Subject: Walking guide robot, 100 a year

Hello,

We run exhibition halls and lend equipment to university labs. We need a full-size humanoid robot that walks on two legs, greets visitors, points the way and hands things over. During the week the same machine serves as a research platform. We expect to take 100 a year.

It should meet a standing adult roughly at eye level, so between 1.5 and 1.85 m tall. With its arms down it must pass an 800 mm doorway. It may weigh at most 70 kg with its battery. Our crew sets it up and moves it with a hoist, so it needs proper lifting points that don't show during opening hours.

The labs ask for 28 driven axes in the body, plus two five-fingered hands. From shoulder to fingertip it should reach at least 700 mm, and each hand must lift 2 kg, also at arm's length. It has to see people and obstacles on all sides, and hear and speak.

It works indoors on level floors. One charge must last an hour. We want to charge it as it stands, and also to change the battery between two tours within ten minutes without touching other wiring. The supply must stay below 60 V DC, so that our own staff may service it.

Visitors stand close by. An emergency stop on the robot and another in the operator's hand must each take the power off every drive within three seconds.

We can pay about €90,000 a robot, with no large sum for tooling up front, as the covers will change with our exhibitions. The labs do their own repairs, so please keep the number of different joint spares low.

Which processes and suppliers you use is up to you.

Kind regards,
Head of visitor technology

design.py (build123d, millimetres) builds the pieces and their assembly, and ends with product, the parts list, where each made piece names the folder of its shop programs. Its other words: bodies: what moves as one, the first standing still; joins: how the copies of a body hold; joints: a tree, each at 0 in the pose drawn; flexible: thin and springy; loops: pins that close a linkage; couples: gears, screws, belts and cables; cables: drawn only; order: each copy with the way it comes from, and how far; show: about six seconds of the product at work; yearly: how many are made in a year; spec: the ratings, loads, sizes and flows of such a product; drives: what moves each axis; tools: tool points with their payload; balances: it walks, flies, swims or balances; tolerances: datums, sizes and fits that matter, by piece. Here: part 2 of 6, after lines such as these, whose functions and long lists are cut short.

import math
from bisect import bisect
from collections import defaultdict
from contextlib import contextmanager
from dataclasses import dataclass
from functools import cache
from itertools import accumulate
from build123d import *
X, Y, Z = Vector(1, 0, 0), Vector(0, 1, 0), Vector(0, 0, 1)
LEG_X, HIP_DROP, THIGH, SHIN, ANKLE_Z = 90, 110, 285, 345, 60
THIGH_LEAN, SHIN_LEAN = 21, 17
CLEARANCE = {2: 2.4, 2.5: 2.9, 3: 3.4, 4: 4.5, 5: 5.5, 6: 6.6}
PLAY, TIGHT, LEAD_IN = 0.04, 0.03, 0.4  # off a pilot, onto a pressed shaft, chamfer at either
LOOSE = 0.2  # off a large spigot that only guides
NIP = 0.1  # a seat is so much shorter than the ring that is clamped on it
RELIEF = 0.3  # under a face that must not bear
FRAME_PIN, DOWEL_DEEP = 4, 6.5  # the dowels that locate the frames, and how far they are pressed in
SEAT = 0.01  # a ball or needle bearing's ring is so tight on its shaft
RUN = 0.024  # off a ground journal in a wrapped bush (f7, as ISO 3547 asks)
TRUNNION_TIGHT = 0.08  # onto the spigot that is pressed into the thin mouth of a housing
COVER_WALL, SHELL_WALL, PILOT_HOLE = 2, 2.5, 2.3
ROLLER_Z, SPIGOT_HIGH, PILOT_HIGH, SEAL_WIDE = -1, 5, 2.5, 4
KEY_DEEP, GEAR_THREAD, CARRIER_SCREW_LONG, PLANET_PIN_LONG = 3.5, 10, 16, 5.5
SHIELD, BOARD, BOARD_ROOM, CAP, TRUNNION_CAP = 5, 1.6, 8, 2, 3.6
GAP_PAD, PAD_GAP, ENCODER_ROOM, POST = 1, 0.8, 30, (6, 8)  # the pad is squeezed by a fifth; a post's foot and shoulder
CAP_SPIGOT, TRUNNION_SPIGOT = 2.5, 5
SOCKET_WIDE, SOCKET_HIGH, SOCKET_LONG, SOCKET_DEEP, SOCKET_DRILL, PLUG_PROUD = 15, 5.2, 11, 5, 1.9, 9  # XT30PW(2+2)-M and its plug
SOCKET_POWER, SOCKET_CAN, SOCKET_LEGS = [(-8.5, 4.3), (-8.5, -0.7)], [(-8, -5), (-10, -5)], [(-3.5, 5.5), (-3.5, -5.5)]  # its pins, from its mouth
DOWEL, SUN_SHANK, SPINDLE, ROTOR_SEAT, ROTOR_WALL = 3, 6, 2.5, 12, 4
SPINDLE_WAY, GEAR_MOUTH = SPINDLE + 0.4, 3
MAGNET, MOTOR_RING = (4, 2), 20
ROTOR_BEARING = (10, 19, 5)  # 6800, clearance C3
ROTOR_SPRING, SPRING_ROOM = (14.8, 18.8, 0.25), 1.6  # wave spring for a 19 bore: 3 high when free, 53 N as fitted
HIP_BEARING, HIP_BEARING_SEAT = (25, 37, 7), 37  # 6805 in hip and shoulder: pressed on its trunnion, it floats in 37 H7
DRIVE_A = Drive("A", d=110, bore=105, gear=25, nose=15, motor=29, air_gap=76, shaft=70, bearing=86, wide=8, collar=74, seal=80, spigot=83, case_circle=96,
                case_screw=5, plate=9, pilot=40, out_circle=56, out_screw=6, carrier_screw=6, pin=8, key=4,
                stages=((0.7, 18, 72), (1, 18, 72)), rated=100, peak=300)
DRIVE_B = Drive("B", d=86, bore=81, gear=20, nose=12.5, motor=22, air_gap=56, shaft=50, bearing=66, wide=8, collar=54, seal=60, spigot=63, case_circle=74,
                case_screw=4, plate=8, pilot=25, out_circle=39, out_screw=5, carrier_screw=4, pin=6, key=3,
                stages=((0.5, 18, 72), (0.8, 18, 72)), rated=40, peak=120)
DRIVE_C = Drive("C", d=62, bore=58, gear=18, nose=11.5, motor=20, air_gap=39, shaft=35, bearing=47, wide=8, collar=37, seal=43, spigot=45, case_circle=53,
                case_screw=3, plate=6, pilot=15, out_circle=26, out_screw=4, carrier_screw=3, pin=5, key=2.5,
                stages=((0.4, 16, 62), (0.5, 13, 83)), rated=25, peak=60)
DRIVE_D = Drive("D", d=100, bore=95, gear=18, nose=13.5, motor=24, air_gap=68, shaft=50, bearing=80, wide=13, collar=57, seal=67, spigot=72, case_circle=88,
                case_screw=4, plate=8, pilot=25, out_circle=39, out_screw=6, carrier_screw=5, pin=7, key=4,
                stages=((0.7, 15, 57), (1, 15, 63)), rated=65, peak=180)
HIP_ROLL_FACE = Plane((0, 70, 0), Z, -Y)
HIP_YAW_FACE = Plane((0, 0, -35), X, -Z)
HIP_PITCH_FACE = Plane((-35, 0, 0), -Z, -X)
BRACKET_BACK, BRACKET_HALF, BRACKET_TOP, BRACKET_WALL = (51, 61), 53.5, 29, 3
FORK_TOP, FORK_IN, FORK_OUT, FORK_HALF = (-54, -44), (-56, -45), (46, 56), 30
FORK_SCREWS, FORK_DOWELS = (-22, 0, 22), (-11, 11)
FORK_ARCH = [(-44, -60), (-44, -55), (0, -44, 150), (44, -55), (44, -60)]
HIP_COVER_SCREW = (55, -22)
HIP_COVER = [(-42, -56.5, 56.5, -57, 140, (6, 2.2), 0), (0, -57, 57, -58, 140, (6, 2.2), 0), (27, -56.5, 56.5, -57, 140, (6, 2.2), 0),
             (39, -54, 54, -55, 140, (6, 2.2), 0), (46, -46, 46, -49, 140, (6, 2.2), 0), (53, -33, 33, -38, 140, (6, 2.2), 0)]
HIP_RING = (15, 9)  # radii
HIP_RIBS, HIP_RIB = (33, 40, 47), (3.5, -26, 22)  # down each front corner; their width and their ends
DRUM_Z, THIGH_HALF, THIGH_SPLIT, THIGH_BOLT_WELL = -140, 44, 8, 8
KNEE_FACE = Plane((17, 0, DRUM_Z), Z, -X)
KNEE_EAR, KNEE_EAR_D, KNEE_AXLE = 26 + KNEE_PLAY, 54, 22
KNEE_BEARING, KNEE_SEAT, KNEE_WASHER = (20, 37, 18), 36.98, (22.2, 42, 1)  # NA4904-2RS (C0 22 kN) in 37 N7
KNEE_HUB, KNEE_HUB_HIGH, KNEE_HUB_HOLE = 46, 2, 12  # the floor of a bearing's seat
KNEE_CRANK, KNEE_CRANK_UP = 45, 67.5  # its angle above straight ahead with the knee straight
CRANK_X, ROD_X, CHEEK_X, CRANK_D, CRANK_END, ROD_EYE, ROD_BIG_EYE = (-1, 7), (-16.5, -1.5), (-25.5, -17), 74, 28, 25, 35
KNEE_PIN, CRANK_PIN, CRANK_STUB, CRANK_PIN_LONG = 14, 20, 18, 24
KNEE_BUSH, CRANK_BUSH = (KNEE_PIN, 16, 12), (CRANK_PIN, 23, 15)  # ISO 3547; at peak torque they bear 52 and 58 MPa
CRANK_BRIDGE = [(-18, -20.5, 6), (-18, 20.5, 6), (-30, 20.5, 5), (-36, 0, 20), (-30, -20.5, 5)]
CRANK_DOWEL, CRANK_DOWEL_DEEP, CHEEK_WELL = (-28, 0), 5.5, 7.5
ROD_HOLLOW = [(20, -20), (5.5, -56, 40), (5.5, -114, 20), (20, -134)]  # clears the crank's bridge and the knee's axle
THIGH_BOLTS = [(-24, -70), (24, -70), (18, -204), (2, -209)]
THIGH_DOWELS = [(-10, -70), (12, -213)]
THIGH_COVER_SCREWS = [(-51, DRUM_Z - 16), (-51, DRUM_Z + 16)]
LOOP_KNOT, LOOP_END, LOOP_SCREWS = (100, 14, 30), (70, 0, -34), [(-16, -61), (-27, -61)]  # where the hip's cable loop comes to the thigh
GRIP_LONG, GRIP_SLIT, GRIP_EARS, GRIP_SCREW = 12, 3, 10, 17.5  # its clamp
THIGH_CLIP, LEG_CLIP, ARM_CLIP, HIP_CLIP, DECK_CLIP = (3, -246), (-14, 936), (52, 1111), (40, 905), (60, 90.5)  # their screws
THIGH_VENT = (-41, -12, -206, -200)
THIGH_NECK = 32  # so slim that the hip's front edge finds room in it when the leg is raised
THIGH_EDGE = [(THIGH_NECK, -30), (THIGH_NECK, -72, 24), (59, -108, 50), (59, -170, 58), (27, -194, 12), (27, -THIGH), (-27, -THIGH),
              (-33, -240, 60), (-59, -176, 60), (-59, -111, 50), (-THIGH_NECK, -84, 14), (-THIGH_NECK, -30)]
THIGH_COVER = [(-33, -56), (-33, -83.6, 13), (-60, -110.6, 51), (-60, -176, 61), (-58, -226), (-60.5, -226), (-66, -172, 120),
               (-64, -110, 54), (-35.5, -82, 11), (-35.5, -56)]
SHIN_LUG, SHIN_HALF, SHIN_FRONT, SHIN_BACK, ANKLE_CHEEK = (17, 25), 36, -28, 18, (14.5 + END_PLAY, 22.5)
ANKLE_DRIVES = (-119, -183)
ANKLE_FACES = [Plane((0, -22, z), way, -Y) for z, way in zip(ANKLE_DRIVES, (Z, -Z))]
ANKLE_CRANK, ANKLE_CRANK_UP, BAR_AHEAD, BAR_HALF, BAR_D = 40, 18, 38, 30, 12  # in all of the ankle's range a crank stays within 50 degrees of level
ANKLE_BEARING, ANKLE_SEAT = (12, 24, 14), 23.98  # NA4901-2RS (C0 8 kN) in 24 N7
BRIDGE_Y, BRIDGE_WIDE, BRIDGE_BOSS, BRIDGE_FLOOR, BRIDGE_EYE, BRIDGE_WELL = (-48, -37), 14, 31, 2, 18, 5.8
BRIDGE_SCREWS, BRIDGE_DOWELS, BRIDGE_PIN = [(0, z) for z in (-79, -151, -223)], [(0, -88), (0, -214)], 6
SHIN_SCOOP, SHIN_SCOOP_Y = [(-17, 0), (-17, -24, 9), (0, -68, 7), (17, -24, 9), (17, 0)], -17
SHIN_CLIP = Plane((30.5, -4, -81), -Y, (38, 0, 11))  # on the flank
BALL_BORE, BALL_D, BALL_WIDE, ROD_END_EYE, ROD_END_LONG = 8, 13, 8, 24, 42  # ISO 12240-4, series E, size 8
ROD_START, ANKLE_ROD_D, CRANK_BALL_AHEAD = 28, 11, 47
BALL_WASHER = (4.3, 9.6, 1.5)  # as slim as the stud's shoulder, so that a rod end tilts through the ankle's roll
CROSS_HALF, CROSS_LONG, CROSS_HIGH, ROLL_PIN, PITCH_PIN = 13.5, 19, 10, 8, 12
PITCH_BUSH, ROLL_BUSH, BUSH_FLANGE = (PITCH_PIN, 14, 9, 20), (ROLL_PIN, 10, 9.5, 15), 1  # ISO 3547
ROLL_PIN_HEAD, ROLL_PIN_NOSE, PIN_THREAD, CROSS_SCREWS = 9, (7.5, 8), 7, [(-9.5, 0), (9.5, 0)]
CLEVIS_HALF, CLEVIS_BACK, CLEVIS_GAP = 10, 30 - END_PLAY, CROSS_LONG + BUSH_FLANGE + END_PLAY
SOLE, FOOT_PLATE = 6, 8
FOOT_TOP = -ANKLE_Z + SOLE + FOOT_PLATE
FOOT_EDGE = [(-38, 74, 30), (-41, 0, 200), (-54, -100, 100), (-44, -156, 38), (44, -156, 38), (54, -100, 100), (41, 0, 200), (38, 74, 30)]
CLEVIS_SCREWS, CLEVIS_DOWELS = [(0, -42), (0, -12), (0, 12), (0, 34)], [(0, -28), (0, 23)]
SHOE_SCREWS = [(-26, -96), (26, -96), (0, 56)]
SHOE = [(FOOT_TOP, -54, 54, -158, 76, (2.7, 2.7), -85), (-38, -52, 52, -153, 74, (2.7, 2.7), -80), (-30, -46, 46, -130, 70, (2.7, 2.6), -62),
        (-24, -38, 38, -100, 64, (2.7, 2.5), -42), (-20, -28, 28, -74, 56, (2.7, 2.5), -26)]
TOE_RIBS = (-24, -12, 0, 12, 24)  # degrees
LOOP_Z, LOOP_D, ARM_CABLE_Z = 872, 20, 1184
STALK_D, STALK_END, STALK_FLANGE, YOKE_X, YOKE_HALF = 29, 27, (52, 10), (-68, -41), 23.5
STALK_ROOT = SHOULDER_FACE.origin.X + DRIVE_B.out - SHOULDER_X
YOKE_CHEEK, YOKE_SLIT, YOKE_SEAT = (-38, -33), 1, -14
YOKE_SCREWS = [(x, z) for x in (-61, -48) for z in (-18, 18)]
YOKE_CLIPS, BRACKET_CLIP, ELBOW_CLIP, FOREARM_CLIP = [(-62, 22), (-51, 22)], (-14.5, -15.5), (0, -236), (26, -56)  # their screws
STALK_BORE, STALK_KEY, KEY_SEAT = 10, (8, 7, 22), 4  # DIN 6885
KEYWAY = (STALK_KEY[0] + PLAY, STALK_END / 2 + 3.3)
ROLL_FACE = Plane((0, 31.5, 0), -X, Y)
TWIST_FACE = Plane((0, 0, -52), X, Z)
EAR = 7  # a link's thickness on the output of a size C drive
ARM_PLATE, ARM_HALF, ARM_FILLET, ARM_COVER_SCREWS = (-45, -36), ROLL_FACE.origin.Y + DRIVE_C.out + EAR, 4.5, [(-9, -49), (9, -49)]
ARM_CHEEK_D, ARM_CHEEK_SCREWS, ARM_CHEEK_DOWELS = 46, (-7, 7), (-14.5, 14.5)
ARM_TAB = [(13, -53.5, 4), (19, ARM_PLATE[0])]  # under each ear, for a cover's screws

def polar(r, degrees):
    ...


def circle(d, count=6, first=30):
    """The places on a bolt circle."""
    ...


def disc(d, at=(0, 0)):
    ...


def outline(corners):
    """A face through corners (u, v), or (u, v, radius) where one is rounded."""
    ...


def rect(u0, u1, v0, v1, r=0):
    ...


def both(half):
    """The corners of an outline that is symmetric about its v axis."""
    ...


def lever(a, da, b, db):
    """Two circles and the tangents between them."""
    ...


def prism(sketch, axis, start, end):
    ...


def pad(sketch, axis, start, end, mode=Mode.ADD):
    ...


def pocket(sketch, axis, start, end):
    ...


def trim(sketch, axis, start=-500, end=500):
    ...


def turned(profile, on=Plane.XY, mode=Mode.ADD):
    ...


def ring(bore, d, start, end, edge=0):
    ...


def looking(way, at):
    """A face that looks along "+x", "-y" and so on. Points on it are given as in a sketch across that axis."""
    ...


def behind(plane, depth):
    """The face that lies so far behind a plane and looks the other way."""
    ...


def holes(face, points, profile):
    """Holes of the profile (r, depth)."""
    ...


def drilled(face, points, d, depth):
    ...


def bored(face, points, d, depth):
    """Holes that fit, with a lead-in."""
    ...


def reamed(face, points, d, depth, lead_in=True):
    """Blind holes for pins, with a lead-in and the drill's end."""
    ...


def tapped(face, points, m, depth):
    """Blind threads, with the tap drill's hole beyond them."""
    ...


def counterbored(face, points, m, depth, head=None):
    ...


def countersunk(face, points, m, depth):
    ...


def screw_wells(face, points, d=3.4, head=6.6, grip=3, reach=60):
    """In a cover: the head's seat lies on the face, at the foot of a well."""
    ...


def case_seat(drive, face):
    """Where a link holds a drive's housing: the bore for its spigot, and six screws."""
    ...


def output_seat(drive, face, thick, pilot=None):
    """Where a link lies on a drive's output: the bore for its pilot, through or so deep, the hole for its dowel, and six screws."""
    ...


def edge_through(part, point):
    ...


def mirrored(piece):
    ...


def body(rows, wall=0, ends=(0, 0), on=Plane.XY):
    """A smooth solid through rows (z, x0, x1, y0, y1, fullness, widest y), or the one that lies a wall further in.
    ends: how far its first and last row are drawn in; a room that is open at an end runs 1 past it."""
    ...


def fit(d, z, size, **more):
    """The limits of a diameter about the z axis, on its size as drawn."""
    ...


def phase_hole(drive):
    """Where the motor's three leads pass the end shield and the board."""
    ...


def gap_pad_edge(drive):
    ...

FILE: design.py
def gap_pad_holes(drive):
    return [(ENCODER_ROOM, (0, 0)), (7, phase_hole(drive)), *((POST[0] + 0.5, at) for at in drive.posts)]


@cache
def make_gap_pad(drive):
    """Insulates the driver board from the end shield and passes its heat; as thick as it is before it is squeezed."""
    with BuildPart() as part:
        pad(gap_pad_edge(drive), "z", 0, GAP_PAD)
        for d, at in gap_pad_holes(drive):
            pocket(disc(d, at), "z", 0, GAP_PAD)
    return part.part


@cache
def make_drive_cap(drive, trunnion=False):
    """Its three posts pass through the board and are screwed down on the end shield; their shoulders only keep the board on its soft pad.
    On the hip pitch drive it is thicker and has a trunnion for the fork's outer bearing; its rim, cut with that in one set-up, is pressed into the housing."""
    r, z, (foot, shoulder) = drive.d / 2, -drive.length, POST
    spigot = drive.rim + (TRUNNION_TIGHT if trunnion else -LOOSE) / 2
    land, tip = z + CAP + CAP_SPIGOT, z + CAP + TRUNNION_SPIGOT
    edge = [(spigot, z, 0.5), (spigot, tip), (spigot - 2.5, tip), (spigot - 2.5, land)] if trunnion else [(r, z, 1), (r, z + CAP), (spigot, z + CAP), (spigot, land)]
    with BuildPart() as part:
        turned([(0, z), *edge, (0, land)])
        if trunnion:
            journal = (HIP_BEARING[0] + SEAT) / 2
            turned([(0, z), (journal + 1.8, z), (journal + 1.8, z - 1), (journal, z - 1), (journal, z - 1 - HIP_BEARING[2], LEAD_IN), (0, z - 1 - HIP_BEARING[2])])
        pocket(outline([(*polar(r - 4 if k % 4 else r - 15, 60 + 30 * k), 5) for k in range(12)]), "z", z + (TRUNNION_CAP if trunnion else CAP), z + CAP + 3)
        pocket(rect(drive.rim - SOCKET_LONG - 4, r + 9, -SOCKET_WIDE / 2 - 1, SOCKET_WIDE / 2 + 1, 4.5), "z", z + CAP, tip)
        for at in drive.posts:
            if trunnion:
                pocket(disc(shoulder + 18, at), "z", land, tip)  # room for the cutter round a post
            pad(disc(shoulder, at), "z", z + CAP, drive.board_z - BOARD)
            pad(disc(foot, at), "z", z + CAP, drive.shield_z - SHIELD)
        countersunk(looking("-z", z), drive.posts, 3, CAP + BOARD_ROOM)
    return part.part


@cache
def make_driver_board(drive):
    """Its parts look to the rear; the two encoder chips on its underside look at the magnets."""
    u, v = phase_hole(drive)
    with BuildPart() as part:
        pad(disc(drive.bore), "z", 0, BOARD)
        drilled(Plane.XY.offset(BOARD), drive.posts, POST[0] + 0.3, BOARD)
        drilled(Plane.XY.offset(BOARD), [(u, -v)], 5, BOARD)
        drilled(Plane.XY.offset(BOARD), [(drive.rim + x, y) for x, y in SOCKET_POWER], SOCKET_DRILL, BOARD)
    return part.part


def socket_mouth(by=0):
    return rect(1 - SOCKET_WIDE / 2 - by, SOCKET_WIDE / 2 - 1 + by, 0.8 - by, SOCKET_HIGH - 0.8 + by, 1.5)


@cache
def make_drive_socket():
    """Its four pins and two legs are soldered through the board, and aren't drawn"""
    with BuildPart() as part:
        pad(outline([(-SOCKET_WIDE / 2, 0), (SOCKET_WIDE / 2, 0), (SOCKET_WIDE / 2, SOCKET_HIGH, 2), (-SOCKET_WIDE / 2, SOCKET_HIGH)]), "x", -SOCKET_LONG, 0)
        pocket(socket_mouth(), "x", -SOCKET_DEEP, 0)
    return part.part


@cache
def make_drive_plug():
    """Moulded onto its lead, which leaves by its back, or on the angled kind by its side."""
    with BuildPart() as part:
        pad(rect(0, PLUG_PROUD, -SOCKET_WIDE / 2, SOCKET_WIDE / 2, 1), "z", 0, SOCKET_HIGH)
        pad(socket_mouth(TIGHT / 2), "x", 0.5 - SOCKET_DEEP, 1)
    return part.part


@cache
def make_encoder_spindle(drive):
    """Brings the output's angle back to the board. It is pressed into the carrier, and runs in a bush in the rotor shaft's tail."""
    with BuildPart() as part:
        turned([(0, drive.tail_z), (SPINDLE / 2, drive.tail_z, 0.2), (SPINDLE / 2, drive.gear_z, 0.3), (0, drive.gear_z)])
    return part.part


@cache
def make_wave_spring():
    """Presses the rotor's two bearings toward the end shield. It is drawn 0.15 into each of its seats."""
    (bore, d, thick), count = ROTOR_SPRING, 24
    middle, rise = (SPRING_ROOM - thick) / 2, (SPRING_ROOM - thick) / 2 + 0.15
    edges = [Edge.make_spline([Vector(*polar(size / 2, a), middle + rise * math.cos(math.radians(3 * a))) for a in range(0, 360, 360 // count)],
                              periodic=True, parameters=list(range(count + 1))) for size in (bore, d)]
    with BuildPart() as part:
        add(Solid.extrude(Face.make_surface_from_curves(*edges), Z * thick))
    return part.part


@cache
def make_encoder_magnet():
    """Stands behind the rotor shaft's tail, clear of its steel."""
    with BuildPart() as part:
        pad(disc(MAGNET[0]), "z", -MAGNET[1], 0)
    return part.part


@cache
def make_encoder_ring():
    """Has the motor's seven pole pairs, so it gives the electrical angle, and its field cancels on the axis, where the output's chip lies."""
    with BuildPart() as part:
        ring(ROTOR_BEARING[0] + 0.06, MOTOR_RING, -MAGNET[1], 0)
        ring(ROTOR_BEARING[0] + 0.06, ROTOR_SEAT + 0.5, 0, 2)
    return part.part


@cache
def make_lip_seal(drive):
    """As large as it is before it is fitted."""
    top, r, outside = SPIGOT_HIGH, drive.collar / 2 - 0.3, drive.seal / 2 + 0.1
    with BuildPart() as part:
        turned([(r, top - 3), (r + 1.2, top - 1.5), (r + 2, top - 1.5), (r + 2, top - SEAL_WIDE), (outside, top - SEAL_WIDE), (outside, top),
                (r + 0.8, top), (r, top - 2)])
    return part.part


def raceway(drive, play=0):
    """Where the rings of a crossed roller bearing meet."""
    r, mid, roller = drive.shaft / 2 + 0.3 * drive.wide + play, ROLLER_Z - drive.wide / 2, drive.wide / 4
    return [(r, drive.gear_z), (r, mid - roller), (r + roller, mid), (r, mid + roller), (r, ROLLER_Z)]


@cache
def make_roller_inner(drive):
    with BuildPart() as part:
        turned([(drive.shaft / 2, drive.gear_z, 0.3), *raceway(drive), (drive.shaft / 2, ROLLER_Z, 0.3)])
    return part.part


@cache
def make_roller_outer(drive):
    with BuildPart() as part:
        turned([(drive.bearing / 2, drive.gear_z, 0.3), *raceway(drive, PLAY), (drive.bearing / 2, ROLLER_Z, 0.3)])
    return part.part


def reducer_radii(drive):
    """Inside the mouth, which clears the bearing's inner ring, and outside the input stage."""
    return drive.bearing / 2 - drive.wide / 4, drive.air_gap / 2 - ROTOR_WALL - 1


@cache
def make_reducer_case(drive):
    """The ring gears of both stages, keyed by three dowels. The input stage stands inside the rotor, and the front rotor bearing floats in its end.
    The output planets are 17, 12, 12 and 11 wide in sizes A to D; at peak torque their roots bear 370 to 470 MPa.
    Rings and sun are drawn at their pitch circles, without teeth"""
    r, top, back, tip, lip = (drive.bore - PLAY) / 2, drive.gear_z, drive.stator_z + 1, drive.nose_z, drive.lip_z
    (mouth, nose), (first, second), seat = reducer_radii(drive), drive.rings, (ROTOR_BEARING[1] + SEAT) / 2
    with BuildPart() as part:
        turned([(r, drive.stator_z), (r, top, 0.3), (mouth, top), (mouth, top - GEAR_MOUTH), (second, top - GEAR_MOUTH), (second, back + 2), (first, back + 2),
                (first, lip + 1), (seat - 1.5, lip + 1), (seat - 1.5, lip), (seat, lip), (seat, tip, LEAD_IN), (nose, tip, 0.5), (nose, back), (r - 1.5, back),
                (r - 1.5, drive.stator_z)])
        drilled(Plane.XY.offset(top), circle(drive.case_circle), drive.case_screw, GEAR_THREAD)
        for u, v in drive.keys:
            pocket(lever((u, v), drive.key + SEAT, (2 * u, 2 * v), drive.key + SEAT), "z", top - KEY_DEEP - 0.5, 0)
    return part.part


@cache
def make_reducer_carrier(drive):
    """The carriers with their planets. The output stage's planet pins stand out, and its posts between them are tapped.
    The pins' ends are diamonds, tight only round the circle: the three centre the carrier and carry its torque (at peak 1.7 to 4.4 kN each), and none fights another."""
    top, plate, back, end = drive.gear_z, drive.gear_z - GEAR_MOUTH + 0.5, drive.stator_z + 3.5, drive.lip_z + 1.5
    (first, second), sun = (r - 0.1 for r in drive.rings), drive.suns[0] + 0.1
    land, grip, way = drive.shaft / 2 + drive.wide / 4, SPINDLE / 2 - SEAT, SPINDLE_WAY / 2
    with BuildPart() as part:
        turned([(grip, top), (land, top), (land, plate), (second, plate), (second, back), (first, back), (first, end), (sun, end), (sun, back), (way, back),
                (way, top - 9), (grip, top - 8)])
        drilled(Plane.XY.offset(top), drive.carrier_screws, drive.carrier_screw, GEAR_THREAD)
        r = drive.pin / 2 + SEAT
        relief = (disc(5 * r) - outline([(0.84 * r, 0), (0, 2.2 * r), (-0.84 * r, 0), (0, -2.2 * r)])).face()
        for at in drive.pins:
            root = Plane((*at, top), (*at, 0), Z)
            turned([(0, 0), (r, 0), (r, PLANET_PIN_LONG, 0.3), (0, PLANET_PIN_LONG)], root)
            extrude(root * relief, PLANET_PIN_LONG, dir=Z, mode=Mode.SUBTRACT)
    return part.part


@cache
def make_sun_gear(drive):
    """Its shank is tight only under the rotor's hub, so that it swells neither journal. Its collar stops on the shaft's end, clear of the bearing."""
    collar, end, tip = drive.nose_z + ROTOR_BEARING[2], drive.shield_z + ROTOR_BEARING[2] + 0.5, drive.stator_z + 3
    tight, free, way, pitch = (SUN_SHANK + TIGHT) / 2, (SUN_SHANK - PLAY) / 2, SPINDLE_WAY / 2, drive.suns[0]
    with BuildPart() as part:
        turned([(way, end), (tight, end, 0.3), (tight, drive.nose_z - 0.5), (free, drive.nose_z - 0.5), (free, collar), (4, collar), (4, drive.lip_z + 1),
                (pitch, drive.lip_z + 1), (pitch, tip, 0.5), (way, tip)])
    return part.part


@cache
def make_stator(drive):
    """The laminations, with the potted ends of the windings."""
    r, bore, top, end = (drive.bore - PLAY) / 2, drive.air_gap / 2 + 0.25, drive.stator_z, drive.stator_z - drive.motor
    with BuildPart() as part:
        turned([(bore, top), (r, top), (r, end + 3), (r - 1.5, end + 3), (r - 1.5, end, 1), (bore + 1, end, 1), (bore + 1, end + 3), (bore, end + 3)])
    return part.part


@cache
def make_rotor(drive):
    """The magnet ring on its yoke and hub, hollow toward the reducer."""
    r, top, end = drive.air_gap / 2 - 0.25, drive.stator_z, drive.stator_z - drive.motor + 3
    hub, inside, web, tail = ROTOR_SEAT / 2, r - ROTOR_WALL, drive.nose_z - 1, drive.shield_z + ROTOR_BEARING[2] + 0.5
    with BuildPart() as part:
        turned([(hub, web), (inside, web), (inside, top), (r, top), (r, end), (inside, end), (inside, web - 2.5), (hub + 3.5, web - 2.5), (hub + 3.5, tail), (hub, tail)])
    return part.part


# ================================================================ hip
@cache
def make_hip_bracket():
    """A seat on the roll drive's output. The yaw drive stands on its foot, between two gussets that take the pitch drive's torque to its back."""
    top, (front, back), inside = HIP_YAW_FACE.origin.Z, BRACKET_BACK, BRACKET_HALF - BRACKET_WALL
    foot = top - DRIVE_D.plate
    with BuildPart() as part:
        pad(outline([(-BRACKET_HALF - 1, foot), (-BRACKET_HALF - 1, top), (-8, top, 12), (20, BRACKET_TOP - 14, 20), (front, BRACKET_TOP), (back, BRACKET_TOP), (back, foot)]),
            "x", -BRACKET_HALF, BRACKET_HALF)
        trim(outline(both([(BRACKET_HALF, -BRACKET_HALF, BRACKET_HALF), (BRACKET_HALF, back)])), "z")
        pocket(outline(both([(inside, -100), (inside, front, 26)])), "z", top, BRACKET_TOP)
        case_seat(DRIVE_D, HIP_YAW_FACE)
        output_seat(DRIVE_D, HIP_ROLL_FACE, back - front)
        for way, s in (("+x", 1), ("-x", -1)):
            tapped(looking(way, s * BRACKET_HALF), [HIP_COVER_SCREW], 3, 7)
    return part.part


@cache
def make_hip_cover():
    front, (outer, inner), socket = HIP_COVER[1][3], HIP_RING, HIP_YAW_FACE.origin.Z - DRIVE_D.socket_z
    with BuildPart() as part:
        add(body(HIP_COVER))
        proud, (wide, low, high) = body(HIP_COVER, -1.2), HIP_RIB
        for x in (s * x for x in HIP_RIBS for s in (1, -1)):
            add(proud & prism(lever((x, low), wide, (x, high), wide), "y", -100, 0))
        add(body(HIP_COVER, COVER_WALL, (-1, COVER_WALL)), mode=Mode.SUBTRACT)
        trim(rect(-100, 100, -100, BRACKET_BACK[1] - 0.5), "z")
        turned([(0, -3), (outer, -3), (outer, 3, 1), (inner, 3, 1), (inner, -1), (0, -1)], Plane((0, front, 0), X, -Y))
        pocket(rect(-10, 10, socket - 5, socket + 7, 3), "x", -60, 60)  # for the yaw drive's plug
        for way, s in (("+x", 1), ("-x", -1)):
            pad(disc(9.6, HIP_COVER_SCREW), "x", s * BRACKET_HALF, s * (BRACKET_HALF + 4.4))
            screw_wells(looking(way, s * (BRACKET_HALF + 3)), [HIP_COVER_SCREW], head=6.2)
    return part.part


def fork_cheek():
    return outline(both([(FORK_HALF, FORK_TOP[1]), (FORK_HALF, FORK_TOP[0] - 6, 20), (44, -HIP_DROP + 14, 44), (44, -HIP_DROP - 44, 44)]))


@cache
def make_hip_fork():
    """The bridge on the yaw drive's output, with the inner cheek, which the pitch drive's output is bolted to."""
    level = sum(FORK_TOP) / 2
    with BuildPart() as part:
        pad(rect(FORK_IN[0], FORK_OUT[0], -FORK_HALF, FORK_HALF), "z", *FORK_TOP)
        pad(fork_cheek(), "x", *FORK_IN)
        for s in (1, -1):
            pocket(outline(FORK_ARCH), "y", s * FORK_HALF, s * (FORK_HALF - 2))
        output_seat(DRIVE_D, HIP_YAW_FACE, FORK_TOP[1] - FORK_TOP[0])
        output_seat(DRIVE_A, moved(HIP_PITCH_FACE, (0, 0, -HIP_DROP)), FORK_IN[1] - FORK_IN[0])
        tapped(looking("+x", FORK_OUT[0]), [(y, level) for y in FORK_SCREWS], 4, 10)
        reamed(looking("+x", FORK_OUT[0]), [(y, level) for y in FORK_DOWELS], DOWEL, 5)
    return part.part


@cache
def make_hip_cheek():
    """The fork's outer cheek, with the seat of the bearing for the pitch drive's trunnion."""
    level = sum(FORK_TOP) / 2
    with BuildPart() as part:
        pad(fork_cheek(), "x", *FORK_OUT)
        bored(looking("-x", FORK_OUT[0]), [(0, -HIP_DROP)], HIP_BEARING_SEAT, HIP_BEARING[2] + 0.3)
        pocket(disc(HIP_BEARING[1] - 3, (0, -HIP_DROP)), "x", *FORK_OUT)
        counterbored(looking("+x", FORK_OUT[1]), [(y, level) for y in FORK_SCREWS], 4, 10)
        bored(looking("-x", FORK_OUT[0]), [(y, level) for y in FORK_DOWELS], DOWEL, 10)
    return part.part


def moved(plane, by):
    return Plane(plane.origin + Vector(by), plane.x_dir, plane.z_dir)


# ================================================================ thigh and knee
KNEE_LUG = polar(KNEE_CRANK, 180 - KNEE_CRANK_UP)
KNEE_PIN_SCREWS = [(s * sum(SHIN_LUG) / 2, KNEE_LUG[1]) for s in (1, -1)]
CRANK_SCREWS, CHEEK_SCREWS = ([polar(DRIVE_A.out_circle / 2, a) for a in angles] for angles in ((-90, -30, 30, 90), (150, 210)))
CRANK_JOURNAL = CRANK_X[0] - CHEEK_X[1] - RELIEF
CRANK_PIN_LANDS = [(CRANK_PIN - RUN, 0, CRANK_JOURNAL), (CRANK_STUB - SEAT, CRANK_JOURNAL, CRANK_PIN_LONG)]  # for the bush and for the cheek: diameter, from, to
THIGH_WAIST = [(-30, -56, 4), (30, -56, 4), (30, -80, 4), (-30, -80, 4)]
THIGH_HEEL = [(-5, -202, 5), (26, -191, 4), (26, -219, 6), (-5, -219, 5)]


def knee_seats(face, points):
    """Seats for needle bearings. The floor stops the outer ring, and keeps the inner one on its journal."""
    r, wide, hole = KNEE_SEAT / 2, KNEE_BEARING[2], KNEE_HUB_HOLE / 2
    holes(face, points, [(r + LEAD_IN, 0), (r, LEAD_IN), (r, wide), (r - 2, wide), (r - 2, wide + 0.5), (hole, wide + 0.5), (hole, wide + KNEE_HUB_HIGH), (0, wide + KNEE_HUB_HIGH)])


@cache
def make_thigh_inner(side=1):
    """A plate from the hip pitch drive to the knee, with the seat of the crank's second bearing, and two posts that the outer frame is bolted to."""
    if side < 0:
        return mirrored(make_thigh_inner())
    face = HIP_PITCH_FACE.origin.X
    with BuildPart() as part:
        pad(outline(THIGH_EDGE), "x", -THIGH_HALF, face)
        pad(disc(DRIVE_A.d - 1), "x", -THIGH_HALF, face)
        fillet([e for e in part.edges().filter_by(Axis.X) if abs(abs(e.center().Y) - THIGH_NECK) < 0.1 and -50 < e.center().Z < -35], 12)
        pocket(disc(88, (0, DRUM_Z)), "x", face - 3, face)
        pad(disc(KNEE_EAR_D, (0, -THIGH)), "x", -THIGH_HALF, -KNEE_EAR)
        for z in (DRUM_Z, -THIGH):
            pad(disc(KNEE_HUB, (0, z)), "x", -THIGH_HALF - KNEE_HUB_HIGH, -KNEE_EAR)
        pad(outline(THIGH_WAIST), "x", face, THIGH_SPLIT)
        pad(outline(THIGH_HEEL), "x", face, THIGH_SPLIT)
        case_seat(DRIVE_A, HIP_PITCH_FACE)
        knee_seats(looking("+x", -KNEE_EAR), [(0, -THIGH), (0, DRUM_Z)])
        tapped(looking("+x", THIGH_SPLIT), THIGH_BOLTS, 6, 14)
        screw_wells(looking("-x", face - 3), THIGH_COVER_SCREWS)
        reamed(looking("+x", THIGH_SPLIT), THIGH_DOWELS, 4, 7)
    return part.part


@cache
def make_thigh_outer(side=1):
    """The well that the knee drive stands in, and the outer ear of the knee."""
    if side < 0:
        return mirrored(make_thigh_outer())
    with BuildPart() as part:
        pad(outline(THIGH_EDGE), "x", THIGH_SPLIT, THIGH_HALF)
        pad(disc(KNEE_EAR_D, (0, -THIGH)), "x", THIGH_SPLIT, THIGH_HALF)
        pocket(rect(-60, 60, -56, 0), "x", 0, THIGH_HALF)
        pocket(outline([(-70, -190), (-30, -204, 12), (-10, -220, 12), (70, -220), (70, -330), (-70, -330)]), "x", 0, KNEE_EAR)
        fillet(part.edges().filter_by(Axis.X).group_by(Axis.Z)[-1], 1)
        pocket(disc(DRIVE_A.d + 1, (0, DRUM_Z)), "x", KNEE_FACE.origin.X, THIGH_HALF)
        pocket(rect(-11, 11, -95, -50), "x", THIGH_HALF - 14, THIGH_HALF)  # the way to the hip pitch drive's socket
        case_seat(DRIVE_A, KNEE_FACE)
        pad(disc(KNEE_HUB, (0, -THIGH)), "x", KNEE_EAR, THIGH_HALF + KNEE_HUB_HIGH)
        knee_seats(looking("-x", KNEE_EAR), [(0, -THIGH)])
        counterbored(looking("+x", THIGH_HALF), THIGH_BOLTS, 6, THIGH_HALF, THIGH_BOLT_WELL)
        reamed(looking("-x", THIGH_SPLIT), THIGH_DOWELS, 4, 6)
        tapped(looking("+x", THIGH_HALF), [*LOOP_SCREWS, THIGH_CLIP], 3, 7)
    return part.part


def grip_plane():
    """The foot of the loop's clamp, with z along the loop and x through the slit, to the rear."""
    along = (Vector(LOOP_KNOT) - Vector(LOOP_END)).normalized()
    return Plane(LOOP_END, Y - along * along.Y, along)


def grip_ear():
    """The seat of the clamp screw's head."""
    foot = grip_plane()
    return Plane(foot.from_local_coords((GRIP_SCREW, -GRIP_EARS / 2, GRIP_LONG / 2)), foot.x_dir, -foot.y_dir)


@cache
def make_loop_holder(side=1):
    """A slit collar on a post. Its screw squeezes the sleeved loop by up to 1, which takes the loop's pull off the plugs."""
    if side < 0:
        return mirrored(make_loop_holder())
    along, r, (x, y, z), tip = grip_plane(), LOOP_D / 2, LOOP_END, GRIP_SCREW + 5
    with BuildPart() as part:
        pad(lever(LOOP_SCREWS[0], 9.6, LOOP_SCREWS[1], 9.6), "x", THIGH_HALF, x + 1)
        pad(outline([(LOOP_SCREWS[0][0] + 5, LOOP_SCREWS[0][1] - 5, 5), (y - r + 3, z + 8, 2), (y - r - 4, z + 8, 2), (LOOP_SCREWS[1][0] - 8, LOOP_SCREWS[1][1] - 5, 5)]),
            "x", x, x + 6)
        turned([(0, 0), (r + 3, 0), (r + 3, GRIP_LONG), (0, GRIP_LONG)], along)
        extrude(along * rect(0, tip, -GRIP_EARS / 2, GRIP_EARS / 2, 1), GRIP_LONG, dir=along.z_dir)
        holes(along.offset(GRIP_LONG), [(0, 0)], [(r + 0.8, -8), (r + 0.8, 0), (r, 0.8), (r, GRIP_LONG - 0.8), (r + 0.8, GRIP_LONG), (r + 0.8, GRIP_LONG + 14), (0, GRIP_LONG + 24)])
        extrude(along * rect(0, tip, -GRIP_SLIT / 2, GRIP_SLIT / 2), GRIP_LONG, dir=along.z_dir, mode=Mode.SUBTRACT)
        drilled(grip_ear(), [(0, 0)], CLEARANCE[4], GRIP_EARS)
        screw_wells(looking("+x", THIGH_HALF + 3), LOOP_SCREWS, head=6.2)
    return part.part


@cache
def make_thigh_cover(side=1):
    """The bright band down the front of the thigh, over the crank and the rod; its rib is screwed to the inner frame."""
    if side < 0:
        return mirrored(make_thigh_cover())
    face = HIP_PITCH_FACE.origin.X
    with BuildPart() as part:
        pad(outline(THIGH_COVER), "x", -THIGH_HALF, THIGH_HALF)
        trim(outline(both([(THIGH_HALF, 0), (THIGH_HALF, -65, 2.5), (20, -67, 200)])), "z")
        pocket(disc(2 * KNEE_CRANK + ROD_BIG_EYE + 1.6, (0, DRUM_Z)), "x", ROD_X[0] - 2, ROD_X[1] + 2)  # for the rod's eye
        pad(rect(-61, -46, DRUM_Z - 21, DRUM_Z + 21), "x", face, face + 9)
        drilled(looking("-x", face), THIGH_COVER_SCREWS, PILOT_HOLE, 9)
        pocket(rect(*THIGH_VENT, 2.5), "y", -80, -50)
    return part.part


def on_crank(x):
    """The height over the knee drive's face of what lies at x in the thigh."""
    return KNEE_FACE.origin.X - x


@cache
def make_knee_crank(stock=0):
    """Drawn on the drive's axis, with its pin toward +x; stock is what the grinder takes off that. At the knee's ends the peak torque puts 17.4 kN on the pin:
    7.9 kN go to the drive's bearing, and 9.5 kN through the cheek to a needle bearing in the inner frame."""
    thick, face = CRANK_X[1] - CRANK_X[0], Plane.XY.offset(on_crank(CRANK_X[0]))
    root, shoulder = moved(face, (KNEE_CRANK, 0, 0)), CRANK_PIN_LANDS[0][2]
    r, stub = (d / 2 + stock for d, *_ in CRANK_PIN_LANDS)
    with BuildPart() as part:
        pad(lever((0, 0), CRANK_D, (KNEE_CRANK, 0), CRANK_END), "z", DRIVE_A.out, DRIVE_A.out + thick)
        bored(behind(face, thick), [(0, 0)], DRIVE_A.pilot, thick)
        drilled(face, [(DRIVE_A.out_circle / 2, 0)], DOWEL + 0.3, thick)
        countersunk(face, CRANK_SCREWS, DRIVE_A.out_screw, thick)
        drilled(face, CHEEK_SCREWS, CLEARANCE[DRIVE_A.out_screw], thick)
        reamed(face, [CRANK_DOWEL], 4, CRANK_DOWEL_DEEP)
        turned([(0, 0), (r, 0), (r, shoulder) if stock else (r, shoulder, LEAD_IN), (stub, shoulder), (stub, CRANK_PIN_LONG, LEAD_IN), (0, CRANK_PIN_LONG)], root)
    return part.part

@cache
def make_crank_cheek():
    """The crank's second web. Its only seat is the bridge behind the rod: the pin passes through it, with its shoulder clear.
    Its journal runs in the inner frame. At peak torque that tilts it with 147 N m, which is 220 MPa in the web and 14 kN in each of the bridge's screws."""
    foot, under, top, shoulder = (on_crank(x) for x in (CRANK_X[0], CHEEK_X[1], CHEEK_X[0], -KNEE_EAR))
    journal, end = (KNEE_BEARING[0] + SEAT) / 2, on_crank(-THIGH_HALF)
    with BuildPart() as part:
        pad(lever((-12, 0), 56, (KNEE_CRANK, 0), CRANK_END), "z", under, top)
        pad(outline(CRANK_BRIDGE), "z", foot, under)
        turned([(0, top), (journal + 2, top), (journal + 2, shoulder), (journal, shoulder), (journal, end, LEAD_IN), (0, end)])
        bored(looking("-z", under), [(KNEE_CRANK, 0)], CRANK_STUB, top - under)
        counterbored(looking("+z", top), CHEEK_SCREWS, DRIVE_A.out_screw, top - foot, CHEEK_WELL)
        reamed(looking("-z", foot), [CRANK_DOWEL], 4, 5)
    return part.part


@cache
def make_knee_rod(side=1):
    """Narrow beside the crank, and as wide as the gap between the shin's lugs at the knee."""
    if side < 0:
        return mirrored(make_knee_rod())
    length = THIGH + DRUM_Z
    with BuildPart() as part:
        pad(lever((0, 0), ROD_EYE - 1, (0, -length), ROD_EYE - 1), "x", ROD_X[0], -ROD_X[0])
        pocket(rect(-20, 20, 22 - length, 20), "x", ROD_X[1], 20)
        pad(lever((0, 0), ROD_BIG_EYE, (0, -20), ROD_EYE - 2), "x", *ROD_X)
        pocket(outline(ROD_HOLLOW), "x", -20, 20)
        for z, bush in ((0, CRANK_BUSH), (-length, KNEE_BUSH)):
            bored(looking("-x", ROD_X[0]), [(0, z)], bush[1], 40)
    return part.part


@cache
def make_knee_axle():
    """Pressed through both cheeks of the shin. The bearings' inner rings, pressed on against its shoulders, keep it there."""
    journal, shank = (KNEE_BEARING[0] + SEAT) / 2, (KNEE_AXLE + TIGHT) / 2
    half = [(5.5, THIGH_HALF), (journal, THIGH_HALF, LEAD_IN), (journal, KNEE_EAR), (shank, KNEE_EAR, LEAD_IN)]
    with BuildPart() as part:
        turned([*half, *((r, -z, *edge) for r, z, *edge in reversed(half))])
    return part.part


def leg_limits():
    """The bearings' journals and seats in hip, knee and ankle, on their sizes as drawn (k6 or k7, and N7, but H7 in the hip), and the face that the crank's cheek seats on."""
    journal, middle = KNEE_BEARING[0] + SEAT, KNEE_EAR + KNEE_BEARING[2] / 2
    pin = [{"at": [KNEE_CRANK + d / 2, 0, on_crank(x)], "size": "js6", "ra": 0.4} for d, x in ((CRANK_PIN - RUN, sum(ROD_X) / 2), (CRANK_STUB - SEAT, CHEEK_X[1] - 2))]
    features = {"Knee axle": [fit(journal, s * middle, "js6", ra=0.8) for s in (1, -1)] + [fit(KNEE_AXLE + TIGHT, 0, "js6")],
                "Knee crank": pin, "Crank cheek": [fit(journal, on_crank(-middle), "js7", ra=0.8)],
                "Hip trunnion cap": [fit(HIP_BEARING[0] + SEAT, -DRIVE_A.length - 4, "js7", ra=0.8),
                                     fit(2 * DRIVE_A.rim + TRUNNION_TIGHT, CAP + 1 - DRIVE_A.length, "js7")],
                "Ankle crank": [fit(ANKLE_BEARING[0] + SEAT, DRIVE_C.out + EAR + 8, "js7", ra=0.8)],
                "Ankle bridge": [{"at": [ANKLE_SEAT / 2, BRIDGE_Y[1] - 7, z], "size": "JS7"} for z in ANKLE_DRIVES],
                "Hip cheek": [{"at": [FORK_OUT[0] + 4, HIP_BEARING_SEAT / 2, -HIP_DROP], "size": "H7"}]}
    for s, side in SIDES:
        for frame, x, heights in (("outer", middle, [-THIGH]), ("inner", -middle, [-THIGH, DRUM_Z])):
            features[f"{side.capitalize()} {frame} thigh frame"] = [{"at": [s * x, KNEE_SEAT / 2, z], "size": "JS7"} for z in heights]
    bridge = {"datums": [[CRANK_DOWEL[0], 6, on_crank(CRANK_X[0])]]}
    return {name: {"general": "ISO 2768-mK", **(bridge if name in ("Knee crank", "Crank cheek") else {}), "features": own} for name, own in features.items()}


# ================================================================ shin, ankle and foot
@cache
def make_shin():
    """A channel, open to the rear, round the two ankle drives, with a fork at each end."""
    upper, lower = ANKLE_DRIVES
    with BuildPart() as part:
        pad(outline([(-22, 0), (-22, -36, 40), (SHIN_FRONT, -70, 40), (SHIN_FRONT, -228, 60), (-13, -310, 60), (-13, -SHIN - 13, 13), (13, -SHIN - 13, 13),
                     (13, -310, 60), (SHIN_BACK, -228, 60), (SHIN_BACK, -40, 40), (22, 0)]), "x", -SHIN_HALF, SHIN_HALF)
        pad(lever((0, 0), 44, KNEE_LUG, ROD_EYE), "x", -SHIN_HALF, SHIN_HALF)
        trim(outline(both([(SHIN_LUG[1], 70), (SHIN_LUG[1], -62, 40), (SHIN_HALF, -100, 40), (SHIN_HALF, -204, 60), (ANKLE_CHEEK[1], -290, 60),
                           (ANKLE_CHEEK[1], -SHIN - 20)])), "y")
        pocket(rect(-SHIN_LUG[0], SHIN_LUG[0], -26, 90, 9), "y", -50, 50)
        pocket(rect(-ANKLE_CHEEK[0], ANKLE_CHEEK[0], -SHIN - 40, -SHIN + 40, 9), "y", -50, 50)
        pocket(outline(both([(20, -36, 9), (20, -80)])), "y", SHIN_SCOOP_Y + 3, 50)
        pocket(outline(both([(20, -64, 9), (32, -100, 36), (32, -203, 56), (24, -246, 9)])), "y", ANKLE_FACES[0].origin.Y, 50)
        pocket(outline(both([(20, -254, 9), (15, -297, 9)])), "y", -10, 50)
        for face in ANKLE_FACES:
            case_seat(DRIVE_C, face)
        pocket(outline(SHIN_SCOOP), "y", -50, SHIN_SCOOP_Y)
        drilled(looking("-y", SHIN_FRONT), BRIDGE_SCREWS, 4, DRIVE_C.plate)
        bored(looking("-y", SHIN_FRONT), BRIDGE_DOWELS, BRIDGE_PIN, DRIVE_C.plate)
        drilled(looking("-y", KNEE_LUG[0] - ROD_EYE), KNEE_PIN_SCREWS, 3, ROD_EYE)
        for way, s in (("+x", 1), ("-x", -1)):
            bored(looking(way, s * SHIN_LUG[1]), [(0, 0)], KNEE_AXLE, 10)
            bored(looking(way, s * SHIN_LUG[1]), [KNEE_LUG], KNEE_PIN, 10)
            bored(looking(way, s * ANKLE_CHEEK[1]), [(0, -SHIN)], PITCH_BUSH[1], 10)
            tapped(sided(SHIN_CLIP, s), [(0, 0)], 3, 6)
    return part.part


def ball_stud(root):
    """The profile of the journal that a rod end's ball is clamped on, from its shoulder to the axis."""
    r, end = (BALL_BORE - PLAY / 2) / 2, root + BALL_WIDE - NIP
    return [(BALL_WASHER[1] / 2, root), (r, root), (r, end, 0.3), (0, end)]


@cache
def make_ankle_crank():
    """Drawn on the drive's axis, with its stud toward +x. Its lever on the rod is never under 26, so the drive's peak puts 2.3 kN on the stud,
    which is one with it and bears 190 MPa. Its journal runs in the bridge, in the rod's own plane."""
    face, root = DRIVE_C.out + EAR, CRANK_BALL_AHEAD + ANKLE_FACES[0].origin.Y - BALL_WIDE / 2
    journal, shoulder = (ANKLE_BEARING[0] + SEAT) / 2, ANKLE_FACES[0].origin.Y - BRIDGE_Y[1]
    end = shoulder + ANKLE_BEARING[2]
    with BuildPart() as part:
        pad(lever((0, 0), 37, (ANKLE_CRANK, 0), 14), "z", DRIVE_C.out, face)
        turned([(0, face), (6, face), (6, root - 2), (BALL_WASHER[1] / 2, root - 2), *ball_stud(root)], Plane((ANKLE_CRANK, 0, 0)))
        turned([(0, face), (journal + 1.5, face), (journal + 1.5, shoulder), (journal, shoulder), (journal, end, LEAD_IN), (0, end)])
        output_seat(DRIVE_C, Plane.XY, EAR, pilot=PILOT_HIGH + 0.5)
        tapped(Plane.XY.offset(root + BALL_WIDE - NIP), [(ANKLE_CRANK, 0)], 4, 7)
    return part.part


@cache
def make_ankle_bridge():
    """Stands on three feet down the front of the shin. Its two rings hold the needle bearings that take the rods' pull off the drives' bearings."""
    (front, back), r, wide, eye = BRIDGE_Y, ANKLE_SEAT / 2, ANKLE_BEARING[2], BRIDGE_EYE / 2
    (top, middle, end), axes = BRIDGE_SCREWS, [(0, z) for z in ANKLE_DRIVES]
    with BuildPart() as part:
        pad(lever(top, BRIDGE_WIDE, end, BRIDGE_WIDE), "y", front, back)
        for at in axes:
            pad(disc(BRIDGE_BOSS, at), "y", front, back)
        fillet([e for e in part.edges().filter_by(Axis.Y) if abs(e.center().X) < BRIDGE_WIDE and end[1] + 9 < e.center().Z < top[1] - 9], 7)
        for at in axes:
            pad(disc(BRIDGE_BOSS, at), "y", back - wide - BRIDGE_FLOOR, front)
        for foot in (lever(top, BRIDGE_WIDE, BRIDGE_DOWELS[0], 12), disc(12, middle), lever(end, BRIDGE_WIDE, BRIDGE_DOWELS[1], 12)):
            pad(foot, "y", back, SHIN_FRONT)
        holes(looking("+y", back), axes, [(r + LEAD_IN, 0), (r, LEAD_IN), (r, wide), (eye, wide), (eye, wide + BRIDGE_FLOOR), (0, wide + BRIDGE_FLOOR)])
        counterbored(looking("-y", front), BRIDGE_SCREWS, 4, SHIN_FRONT - front, BRIDGE_WELL)
        reamed(looking("+y", SHIN_FRONT), BRIDGE_DOWELS, BRIDGE_PIN, DOWEL_DEEP)
    return part.part


def ankle_rod_ends(k, out):
    """The two balls of the upper (0) or lower (1) drive's rod, in the shin's frame; out: the side that it lies on."""
    reach, rise = polar(ANKLE_CRANK, ANKLE_CRANK_UP)
    ahead, up = polar(BAR_AHEAD, SHIN_LEAN)
    return Vector(out * reach, -CRANK_BALL_AHEAD, ANKLE_DRIVES[k] + rise), Vector(out * BAR_HALF, -ahead, up - SHIN)


def ankle_rod_length(k):
    top, end = ankle_rod_ends(k, 1)
    return round((top - end).length - 2 * ROD_START)


@cache
def make_ankle_rod(k):
    length = ankle_rod_length(k)
    with BuildPart() as part:
        turned([(0, 0), (ANKLE_ROD_D / 2, 0, 0.4), (ANKLE_ROD_D / 2, length, 0.4), (0, length)])
        tapped(looking("+z", length), [(0, 0)], BALL_BORE, 17)
        tapped(looking("-z", 0), [(0, 0)], BALL_BORE, 17)
    return part.part


@cache
def make_rod_end():
    """Its eye lies along x, and its shank points to -z."""
    with BuildPart() as part:
        pad(lever((0, 0), ROD_END_EYE, (0, -15), 9), "x", -3, 3)
        turned([(0, -ROD_END_LONG), (BALL_BORE / 2, -ROD_END_LONG, 0.8), (BALL_BORE / 2, -16), (0, -16)])
        for s in (1, -1):
            pocket(disc(16), "x", s * 2.5, s * 3)
        Sphere((BALL_D + PLAY) / 2, rotation=(0, 90, 0), mode=Mode.SUBTRACT)
    return part.part


@cache
def make_rod_end_ball():
    with BuildPart() as part:
        Sphere(BALL_D / 2)
        trim(disc(20), "z", -BALL_WIDE / 2, BALL_WIDE / 2)
        pocket(disc(BALL_BORE), "z", -BALL_WIDE, BALL_WIDE)
    return part.part


@cache
def make_ankle_cross():
    """The block of a pin-and-block joint: two set screws lock the pitch pin in it, and the roll pin passes through both."""
    with BuildPart() as part:
        pad(rect(-CROSS_HALF, CROSS_HALF, -CROSS_HIGH, CROSS_HIGH, 2), "y", -CROSS_LONG, CROSS_LONG)
        for sign, s in (("+", 1), ("-", -1)):
            bored(looking(sign + "y", s * CROSS_LONG), [(0, 0)], ROLL_BUSH[1], CROSS_LONG + 1)
        bored(looking("+x", CROSS_HALF), [(0, 0)], PITCH_PIN, 2 * CROSS_HALF)
        drilled(looking("-z", -CROSS_HIGH), CROSS_SCREWS, 4, CROSS_HIGH)
    return part.part


@cache
def make_ankle_pin(stock=0):
    """Ground to one size, it slides through the cross and runs in both cheeks of the shin. The roll pin passes through its cross hole, which the slot in its end lines up."""
    r, end = (PITCH_PIN - RUN) / 2 + stock, ANKLE_CHEEK[1]
    with BuildPart() as part:
        turned([(0, -end), (r, -end, 0.6), (r, end, 0.6), (0, end)])
        pocket(disc(ROLL_PIN + 0.5), "y", -PITCH_PIN, PITCH_PIN)
        pocket(rect(-1.5, 1.5, -PITCH_PIN, PITCH_PIN), "z", end - 1, end)
    return part.part


# A stepped pin, from its tapped end down: the diameter and the length of each step
ROLL_PIN_STEPS = ((ROLL_PIN_HEAD + TIGHT, CLEVIS_BACK - CLEVIS_GAP - 0.5), (ROLL_PIN - RUN, 2 * CLEVIS_GAP + 0.5), (ROLL_PIN_NOSE[0] + TIGHT, ROLL_PIN_NOSE[1]))


def pin_lands(steps):
    """Each step's diameter, with the heights of its two ends."""
    ends = [0, *accumulate(-length for _, length in steps)]
    return [(d, top, end) for (d, _), top, end in zip(steps, ends, ends[1:])]


@cache
def make_stepped_pin(steps, m, stock=0, centre=False):
    """Pressed into its lugs, with a nose that passes through its bush without touching it. The thread in its end serves to draw it.
    A long one has a centre hole in its nose."""
    edge = [(d / 2 + stock, z) for d, *ends in pin_lands(steps) for z in ends]
    with BuildPart() as part:
        turned([(0, 0), (*edge[0], 0.3), *edge[1:-1], (*edge[-1], LEAD_IN), (0, edge[-1][1])])
        tapped(Plane.XY, [(0, 0)], m, PIN_THREAD)
        if centre:
            holes(looking("-z", edge[-1][1]), [(0, 0)], [(1.25, 0), (0, 1.25 / math.tan(math.radians(30)))])
    return part.part


def pin_limits():
    """The ground pins, on their sizes as drawn: f7 in the bushes, and s6 where they are pressed in."""
    pins = {"Ankle roll pin": ROLL_PIN_STEPS, "Wrist pin": WRIST_PIN_STEPS, "Wrist pivot pin": PIVOT_PIN_STEPS}
    features = {name: [fit(d, (top + end) / 2, "js6", ra=0.4) for d, top, end in pin_lands(steps)] for name, steps in pins.items()}
    features["Ankle pitch pin"] = [fit(PITCH_PIN - RUN, sum(ANKLE_CHEEK) / 2, "js6", ra=0.4)]
    return {name: {"general": "ISO 2768-mK", "features": own} for name, own in features.items()}


@cache
def make_ankle_clevis():
    """Stands on the foot plate. The roll pin is pressed into both of its lugs, and the cross bar through its nose."""
    gap, nose = CLEVIS_GAP, -BAR_AHEAD - 10
    with BuildPart() as part:
        pad(outline([(-54, FOOT_TOP), (nose, -22, 20), (nose, 10, 10), (-gap, 10, 4), (-gap, -30, 9), (gap, -30, 9), (gap, 10, 3), (CLEVIS_BACK, 10, 3),
                     (CLEVIS_BACK, -16, 12), (42, -30, 8), (42, FOOT_TOP)]), "x", -CLEVIS_HALF, CLEVIS_HALF)
        bored(looking("+x", CLEVIS_HALF), [(-BAR_AHEAD, 0)], BAR_D, 2 * CLEVIS_HALF)
        bored(looking("+y", CLEVIS_BACK), [(0, 0)], ROLL_PIN_HEAD, 12)
        reamed(looking("+y", -gap), [(0, 0)], *ROLL_PIN_NOSE, lead_in=False)
        tapped(looking("-z", FOOT_TOP), CLEVIS_SCREWS, 5, 11)
        reamed(looking("-z", FOOT_TOP), CLEVIS_DOWELS, 4, 6)
    return part.part


@cache
def make_ankle_bar():
    """Its two ends are the studs of the rods' lower balls."""
    root, r = BAR_HALF - BALL_WIDE / 2, (BAR_D + TIGHT) / 2
    stud = [(5.8, root - 5), (BALL_WASHER[1] / 2, root - 1.5), *ball_stud(root)]
    with BuildPart() as part:
        turned([*((u, -z, *edge) for u, z, *edge in reversed(stud)), (5.8, -CLEVIS_HALF - 1), (r, -CLEVIS_HALF), (r, CLEVIS_HALF), (7, CLEVIS_HALF),
                (7, CLEVIS_HALF + 1.5), (5.8, CLEVIS_HALF + 2.7), *stud])
        for way, s in (("+z", 1), ("-z", -1)):
            tapped(looking(way, s * (root + BALL_WIDE - NIP)), [(0, 0)], 4, 7)
    return part.part


@cache
def make_foot_plate():
    under = FOOT_TOP - FOOT_PLATE
    with BuildPart() as part:
        pad(outline(FOOT_EDGE), "z", under, FOOT_TOP)
        for s in (1, -1):
            pocket(rect(s * 15, s * 31, -82, 30, 6), "z", under + 3, FOOT_TOP)
            pocket(rect(s * 5, s * 30, -138, -108, 6), "z", under + 3, FOOT_TOP)
        countersunk(looking("-z", under), CLEVIS_SCREWS, 5, FOOT_PLATE)
        bored(looking("+z", FOOT_TOP), CLEVIS_DOWELS, 4, FOOT_PLATE)
        counterbored(looking("-z", under), SHOE_SCREWS, 3, FOOT_PLATE, 5)
    return part.part


@cache
def make_sole():
    """The screws of clevis and shoe come out through it."""
    with BuildPart() as part:
        pad(outline(FOOT_EDGE), "z", 0, SOLE)
        drilled(looking("-z", 0), CLEVIS_SCREWS, 12, SOLE)
        drilled(looking("-z", 0), SHOE_SCREWS, 8, SOLE)
    return part.part


@cache
def make_foot_shell():
    """A low shoe with ribs that fan out over the toes."""
    with BuildPart() as part:
        add(body(SHOE))
        proud = body(SHOE, -1.2, (1.5, 2))
        for turn in TOE_RIBS:
            (x0, y0), (x1, y1) = polar(62, turn - 90), polar(140, turn - 90)
            add(proud & prism(lever((x0, y0 - 30), 5, (x1, y1 - 30), 9), "z", FOOT_TOP, 0))
        add(body(SHOE, COVER_WALL, (-1, COVER_WALL)), mode=Mode.SUBTRACT)
        inside = body(SHOE, COVER_WALL / 2, (-1, 1))
        for at in SHOE_SCREWS:
            add(inside & prism(disc(8, at), "z", FOOT_TOP, 0))
        drilled(looking("-z", FOOT_TOP), SHOE_SCREWS, PILOT_HOLE, 8)
        pocket(rect(-CLEVIS_HALF - 1, CLEVIS_HALF + 1, -55, 43, 1), "z", FOOT_TOP, 0)
    return part.part


# ================================================================ arm
@cache
def make_shoulder_stalk():
    """Drawn on the pitch drive's axis. The yoke is keyed and clamped on its end."""
    root, (flange, thick), (wide, _, length) = DRIVE_B.out, STALK_FLANGE, STALK_KEY
    seat, end, r = root + YOKE_X[0] - STALK_ROOT, root + YOKE_X[1] - STALK_ROOT - 1, (STALK_END - PLAY) / 2
    middle = root + sum(YOKE_X) / 2 - STALK_ROOT
    with BuildPart() as part:
        turned([(STALK_BORE / 2, root + 3), (DRIVE_B.pilot / 2, root + 3), (DRIVE_B.pilot / 2, root, LEAD_IN), (flange / 2, root, 0.4), (flange / 2, root + thick, 0.6),
                (STALK_D / 2, root + thick), (STALK_D / 2, seat), (r, seat), (r, end, 0.8), (STALK_BORE / 2, end)])
        counterbored(Plane.XY.offset(root + thick), circle(DRIVE_B.out_circle), DRIVE_B.out_screw, thick)
        drilled(Plane.XY.offset(root + thick), [(DRIVE_B.out_circle / 2, 0)], DOWEL + 0.3, thick)
        pocket(lever((0, middle - (length - wide) / 2), wide, (0, middle + (length - wide) / 2), wide), "y", STALK_END / 2 - KEY_SEAT, STALK_D)
    return part.part


@cache
def make_shoulder_yoke():
    """The rear half of the clamp on the stalk, with the plate that the roll drive is bolted to. Its keyway is closed, so the arm can't slide off."""
    face, r, (wide, reach) = ROLL_FACE.origin.Y, DRIVE_C.d / 2 + 0.5, KEYWAY
    middle, half = sum(YOKE_X) / 2, (STALK_KEY[2] - wide) / 2 + 0.3
    with BuildPart() as part:
        pad(rect(0, face + DRIVE_C.plate, -YOKE_HALF, YOKE_HALF), "x", *YOKE_X)
        pad(outline([(YOKE_X[0], -YOKE_HALF), (-26, -YOKE_HALF, 9), (-14, -r, 20), (r, -r, r), (r, r, r), (-14, r, 20), (-26, YOKE_HALF, 9), (YOKE_X[0], YOKE_HALF)]),
            "y", face, face + DRIVE_C.plate)
        fillet(edge_through(part, (YOKE_X[1], face, 0)), ARM_FILLET + 1)
        case_seat(DRIVE_C, ROLL_FACE)
        pocket(disc(STALK_END), "x", *YOKE_X)
        pocket(lever((middle - half, 0), wide, (middle + half, 0), wide), "y", 0, reach)
        tapped(looking("-y", 0), YOKE_SCREWS, 5, 12)
        for way, s in (("+z", 1), ("-z", -1)):
            tapped(looking(way, s * YOKE_HALF), YOKE_CLIPS, 3, 6)
    return part.part


@cache
def make_yoke_cap():
    """The front half of that clamp. Two screws seat it on the yoke, and two more draw the slit on the other side shut, which takes up the key's play.
    Its cheek reaches round the roll drive, and has the trunnion for the arm's second bearing: the pitch drive's peak is a couple of 1.75 kN between the two."""
    (front, back), journal = YOKE_CHEEK, (HIP_BEARING[0] + SEAT) / 2
    with BuildPart() as part:
        pad(rect(front, 0, -YOKE_HALF, YOKE_HALF), "x", *YOKE_X)
        pad(outline([(YOKE_X[0], -YOKE_HALF), (-32, -YOKE_HALF, 20), (18, -15, 15), (18, 15, 15), (-32, YOKE_HALF, 20), (YOKE_X[0], YOKE_HALF)]), "y", front, back)
        fillet(edge_through(part, (YOKE_X[1], back, 0)), ARM_FILLET + 1)
        turned([(0, -front), (journal + 1.8, -front), (journal + 1.8, ARM_HALF - EAR), (journal, ARM_HALF - EAR), (journal, ARM_HALF, LEAD_IN), (0, ARM_HALF)],
               Plane((0, 0, 0), X, -Y))
        pocket(disc(STALK_END), "x", *YOKE_X)
        pocket(rect(-YOKE_SLIT, 0, -YOKE_HALF, 0), "x", *YOKE_X)
        pocket(rect(YOKE_X[1], 0, -14, 14, 5.5), "y", back, 0)  # for the roll drive's plug, which the hub keeps from working out
        counterbored(looking("-y", front), YOKE_SCREWS, 5, -front, YOKE_SEAT - front)
    return part.part


def on_arm_plate(places):
    return [(x, sum(ARM_PLATE) / 2) for x in places]


@cache
def make_arm_bracket():
    """An angle from the roll drive's output to the twist drive's output. With its cheek it is a fork round the roll drive."""
    face = ARM_HALF - EAR
    with BuildPart() as part:
        pad(outline(both([*ARM_TAB, (19, 19, 19)])), "y", face, ARM_HALF)
        pad(rect(-19, 19, -face, ARM_HALF), "z", *ARM_PLATE)
        fillet(edge_through(part, (0, face, ARM_PLATE[1])), ARM_FILLET)
        output_seat(DRIVE_C, ROLL_FACE, EAR)
        output_seat(DRIVE_C, TWIST_FACE, ARM_PLATE[1] - ARM_PLATE[0])
        drilled(looking("+y", ARM_HALF), ARM_COVER_SCREWS, 3, EAR)
        tapped(looking("-y", -face), on_arm_plate(ARM_CHEEK_SCREWS), 4, 10)
        reamed(looking("-y", -face), on_arm_plate(ARM_CHEEK_DOWELS), FRAME_PIN, DOWEL_DEEP)
        drilled(looking("+z", ARM_PLATE[1]), both([BRACKET_CLIP]), 3, ARM_PLATE[1] - ARM_PLATE[0])
    return part.part


@cache
def make_arm_cheek():
    """The front of that fork, with the seat of the bearing on the yoke cap's trunnion."""
    back, r = looking("+y", EAR - ARM_HALF), ARM_CHEEK_D / 2
    with BuildPart() as part:
        pad(outline(both([*ARM_TAB, (19, ARM_PLATE[1], 20), (r, -8, 20), (r, r, r)])), "y", -ARM_HALF, EAR - ARM_HALF)
        bored(back, [(0, 0)], HIP_BEARING_SEAT, EAR)
        bored(back, on_arm_plate(ARM_CHEEK_DOWELS), FRAME_PIN, EAR)
        counterbored(looking("-y", -ARM_HALF), on_arm_plate(ARM_CHEEK_SCREWS), 4, EAR)
        drilled(back, ARM_COVER_SCREWS, 3, EAR)
    return part.part
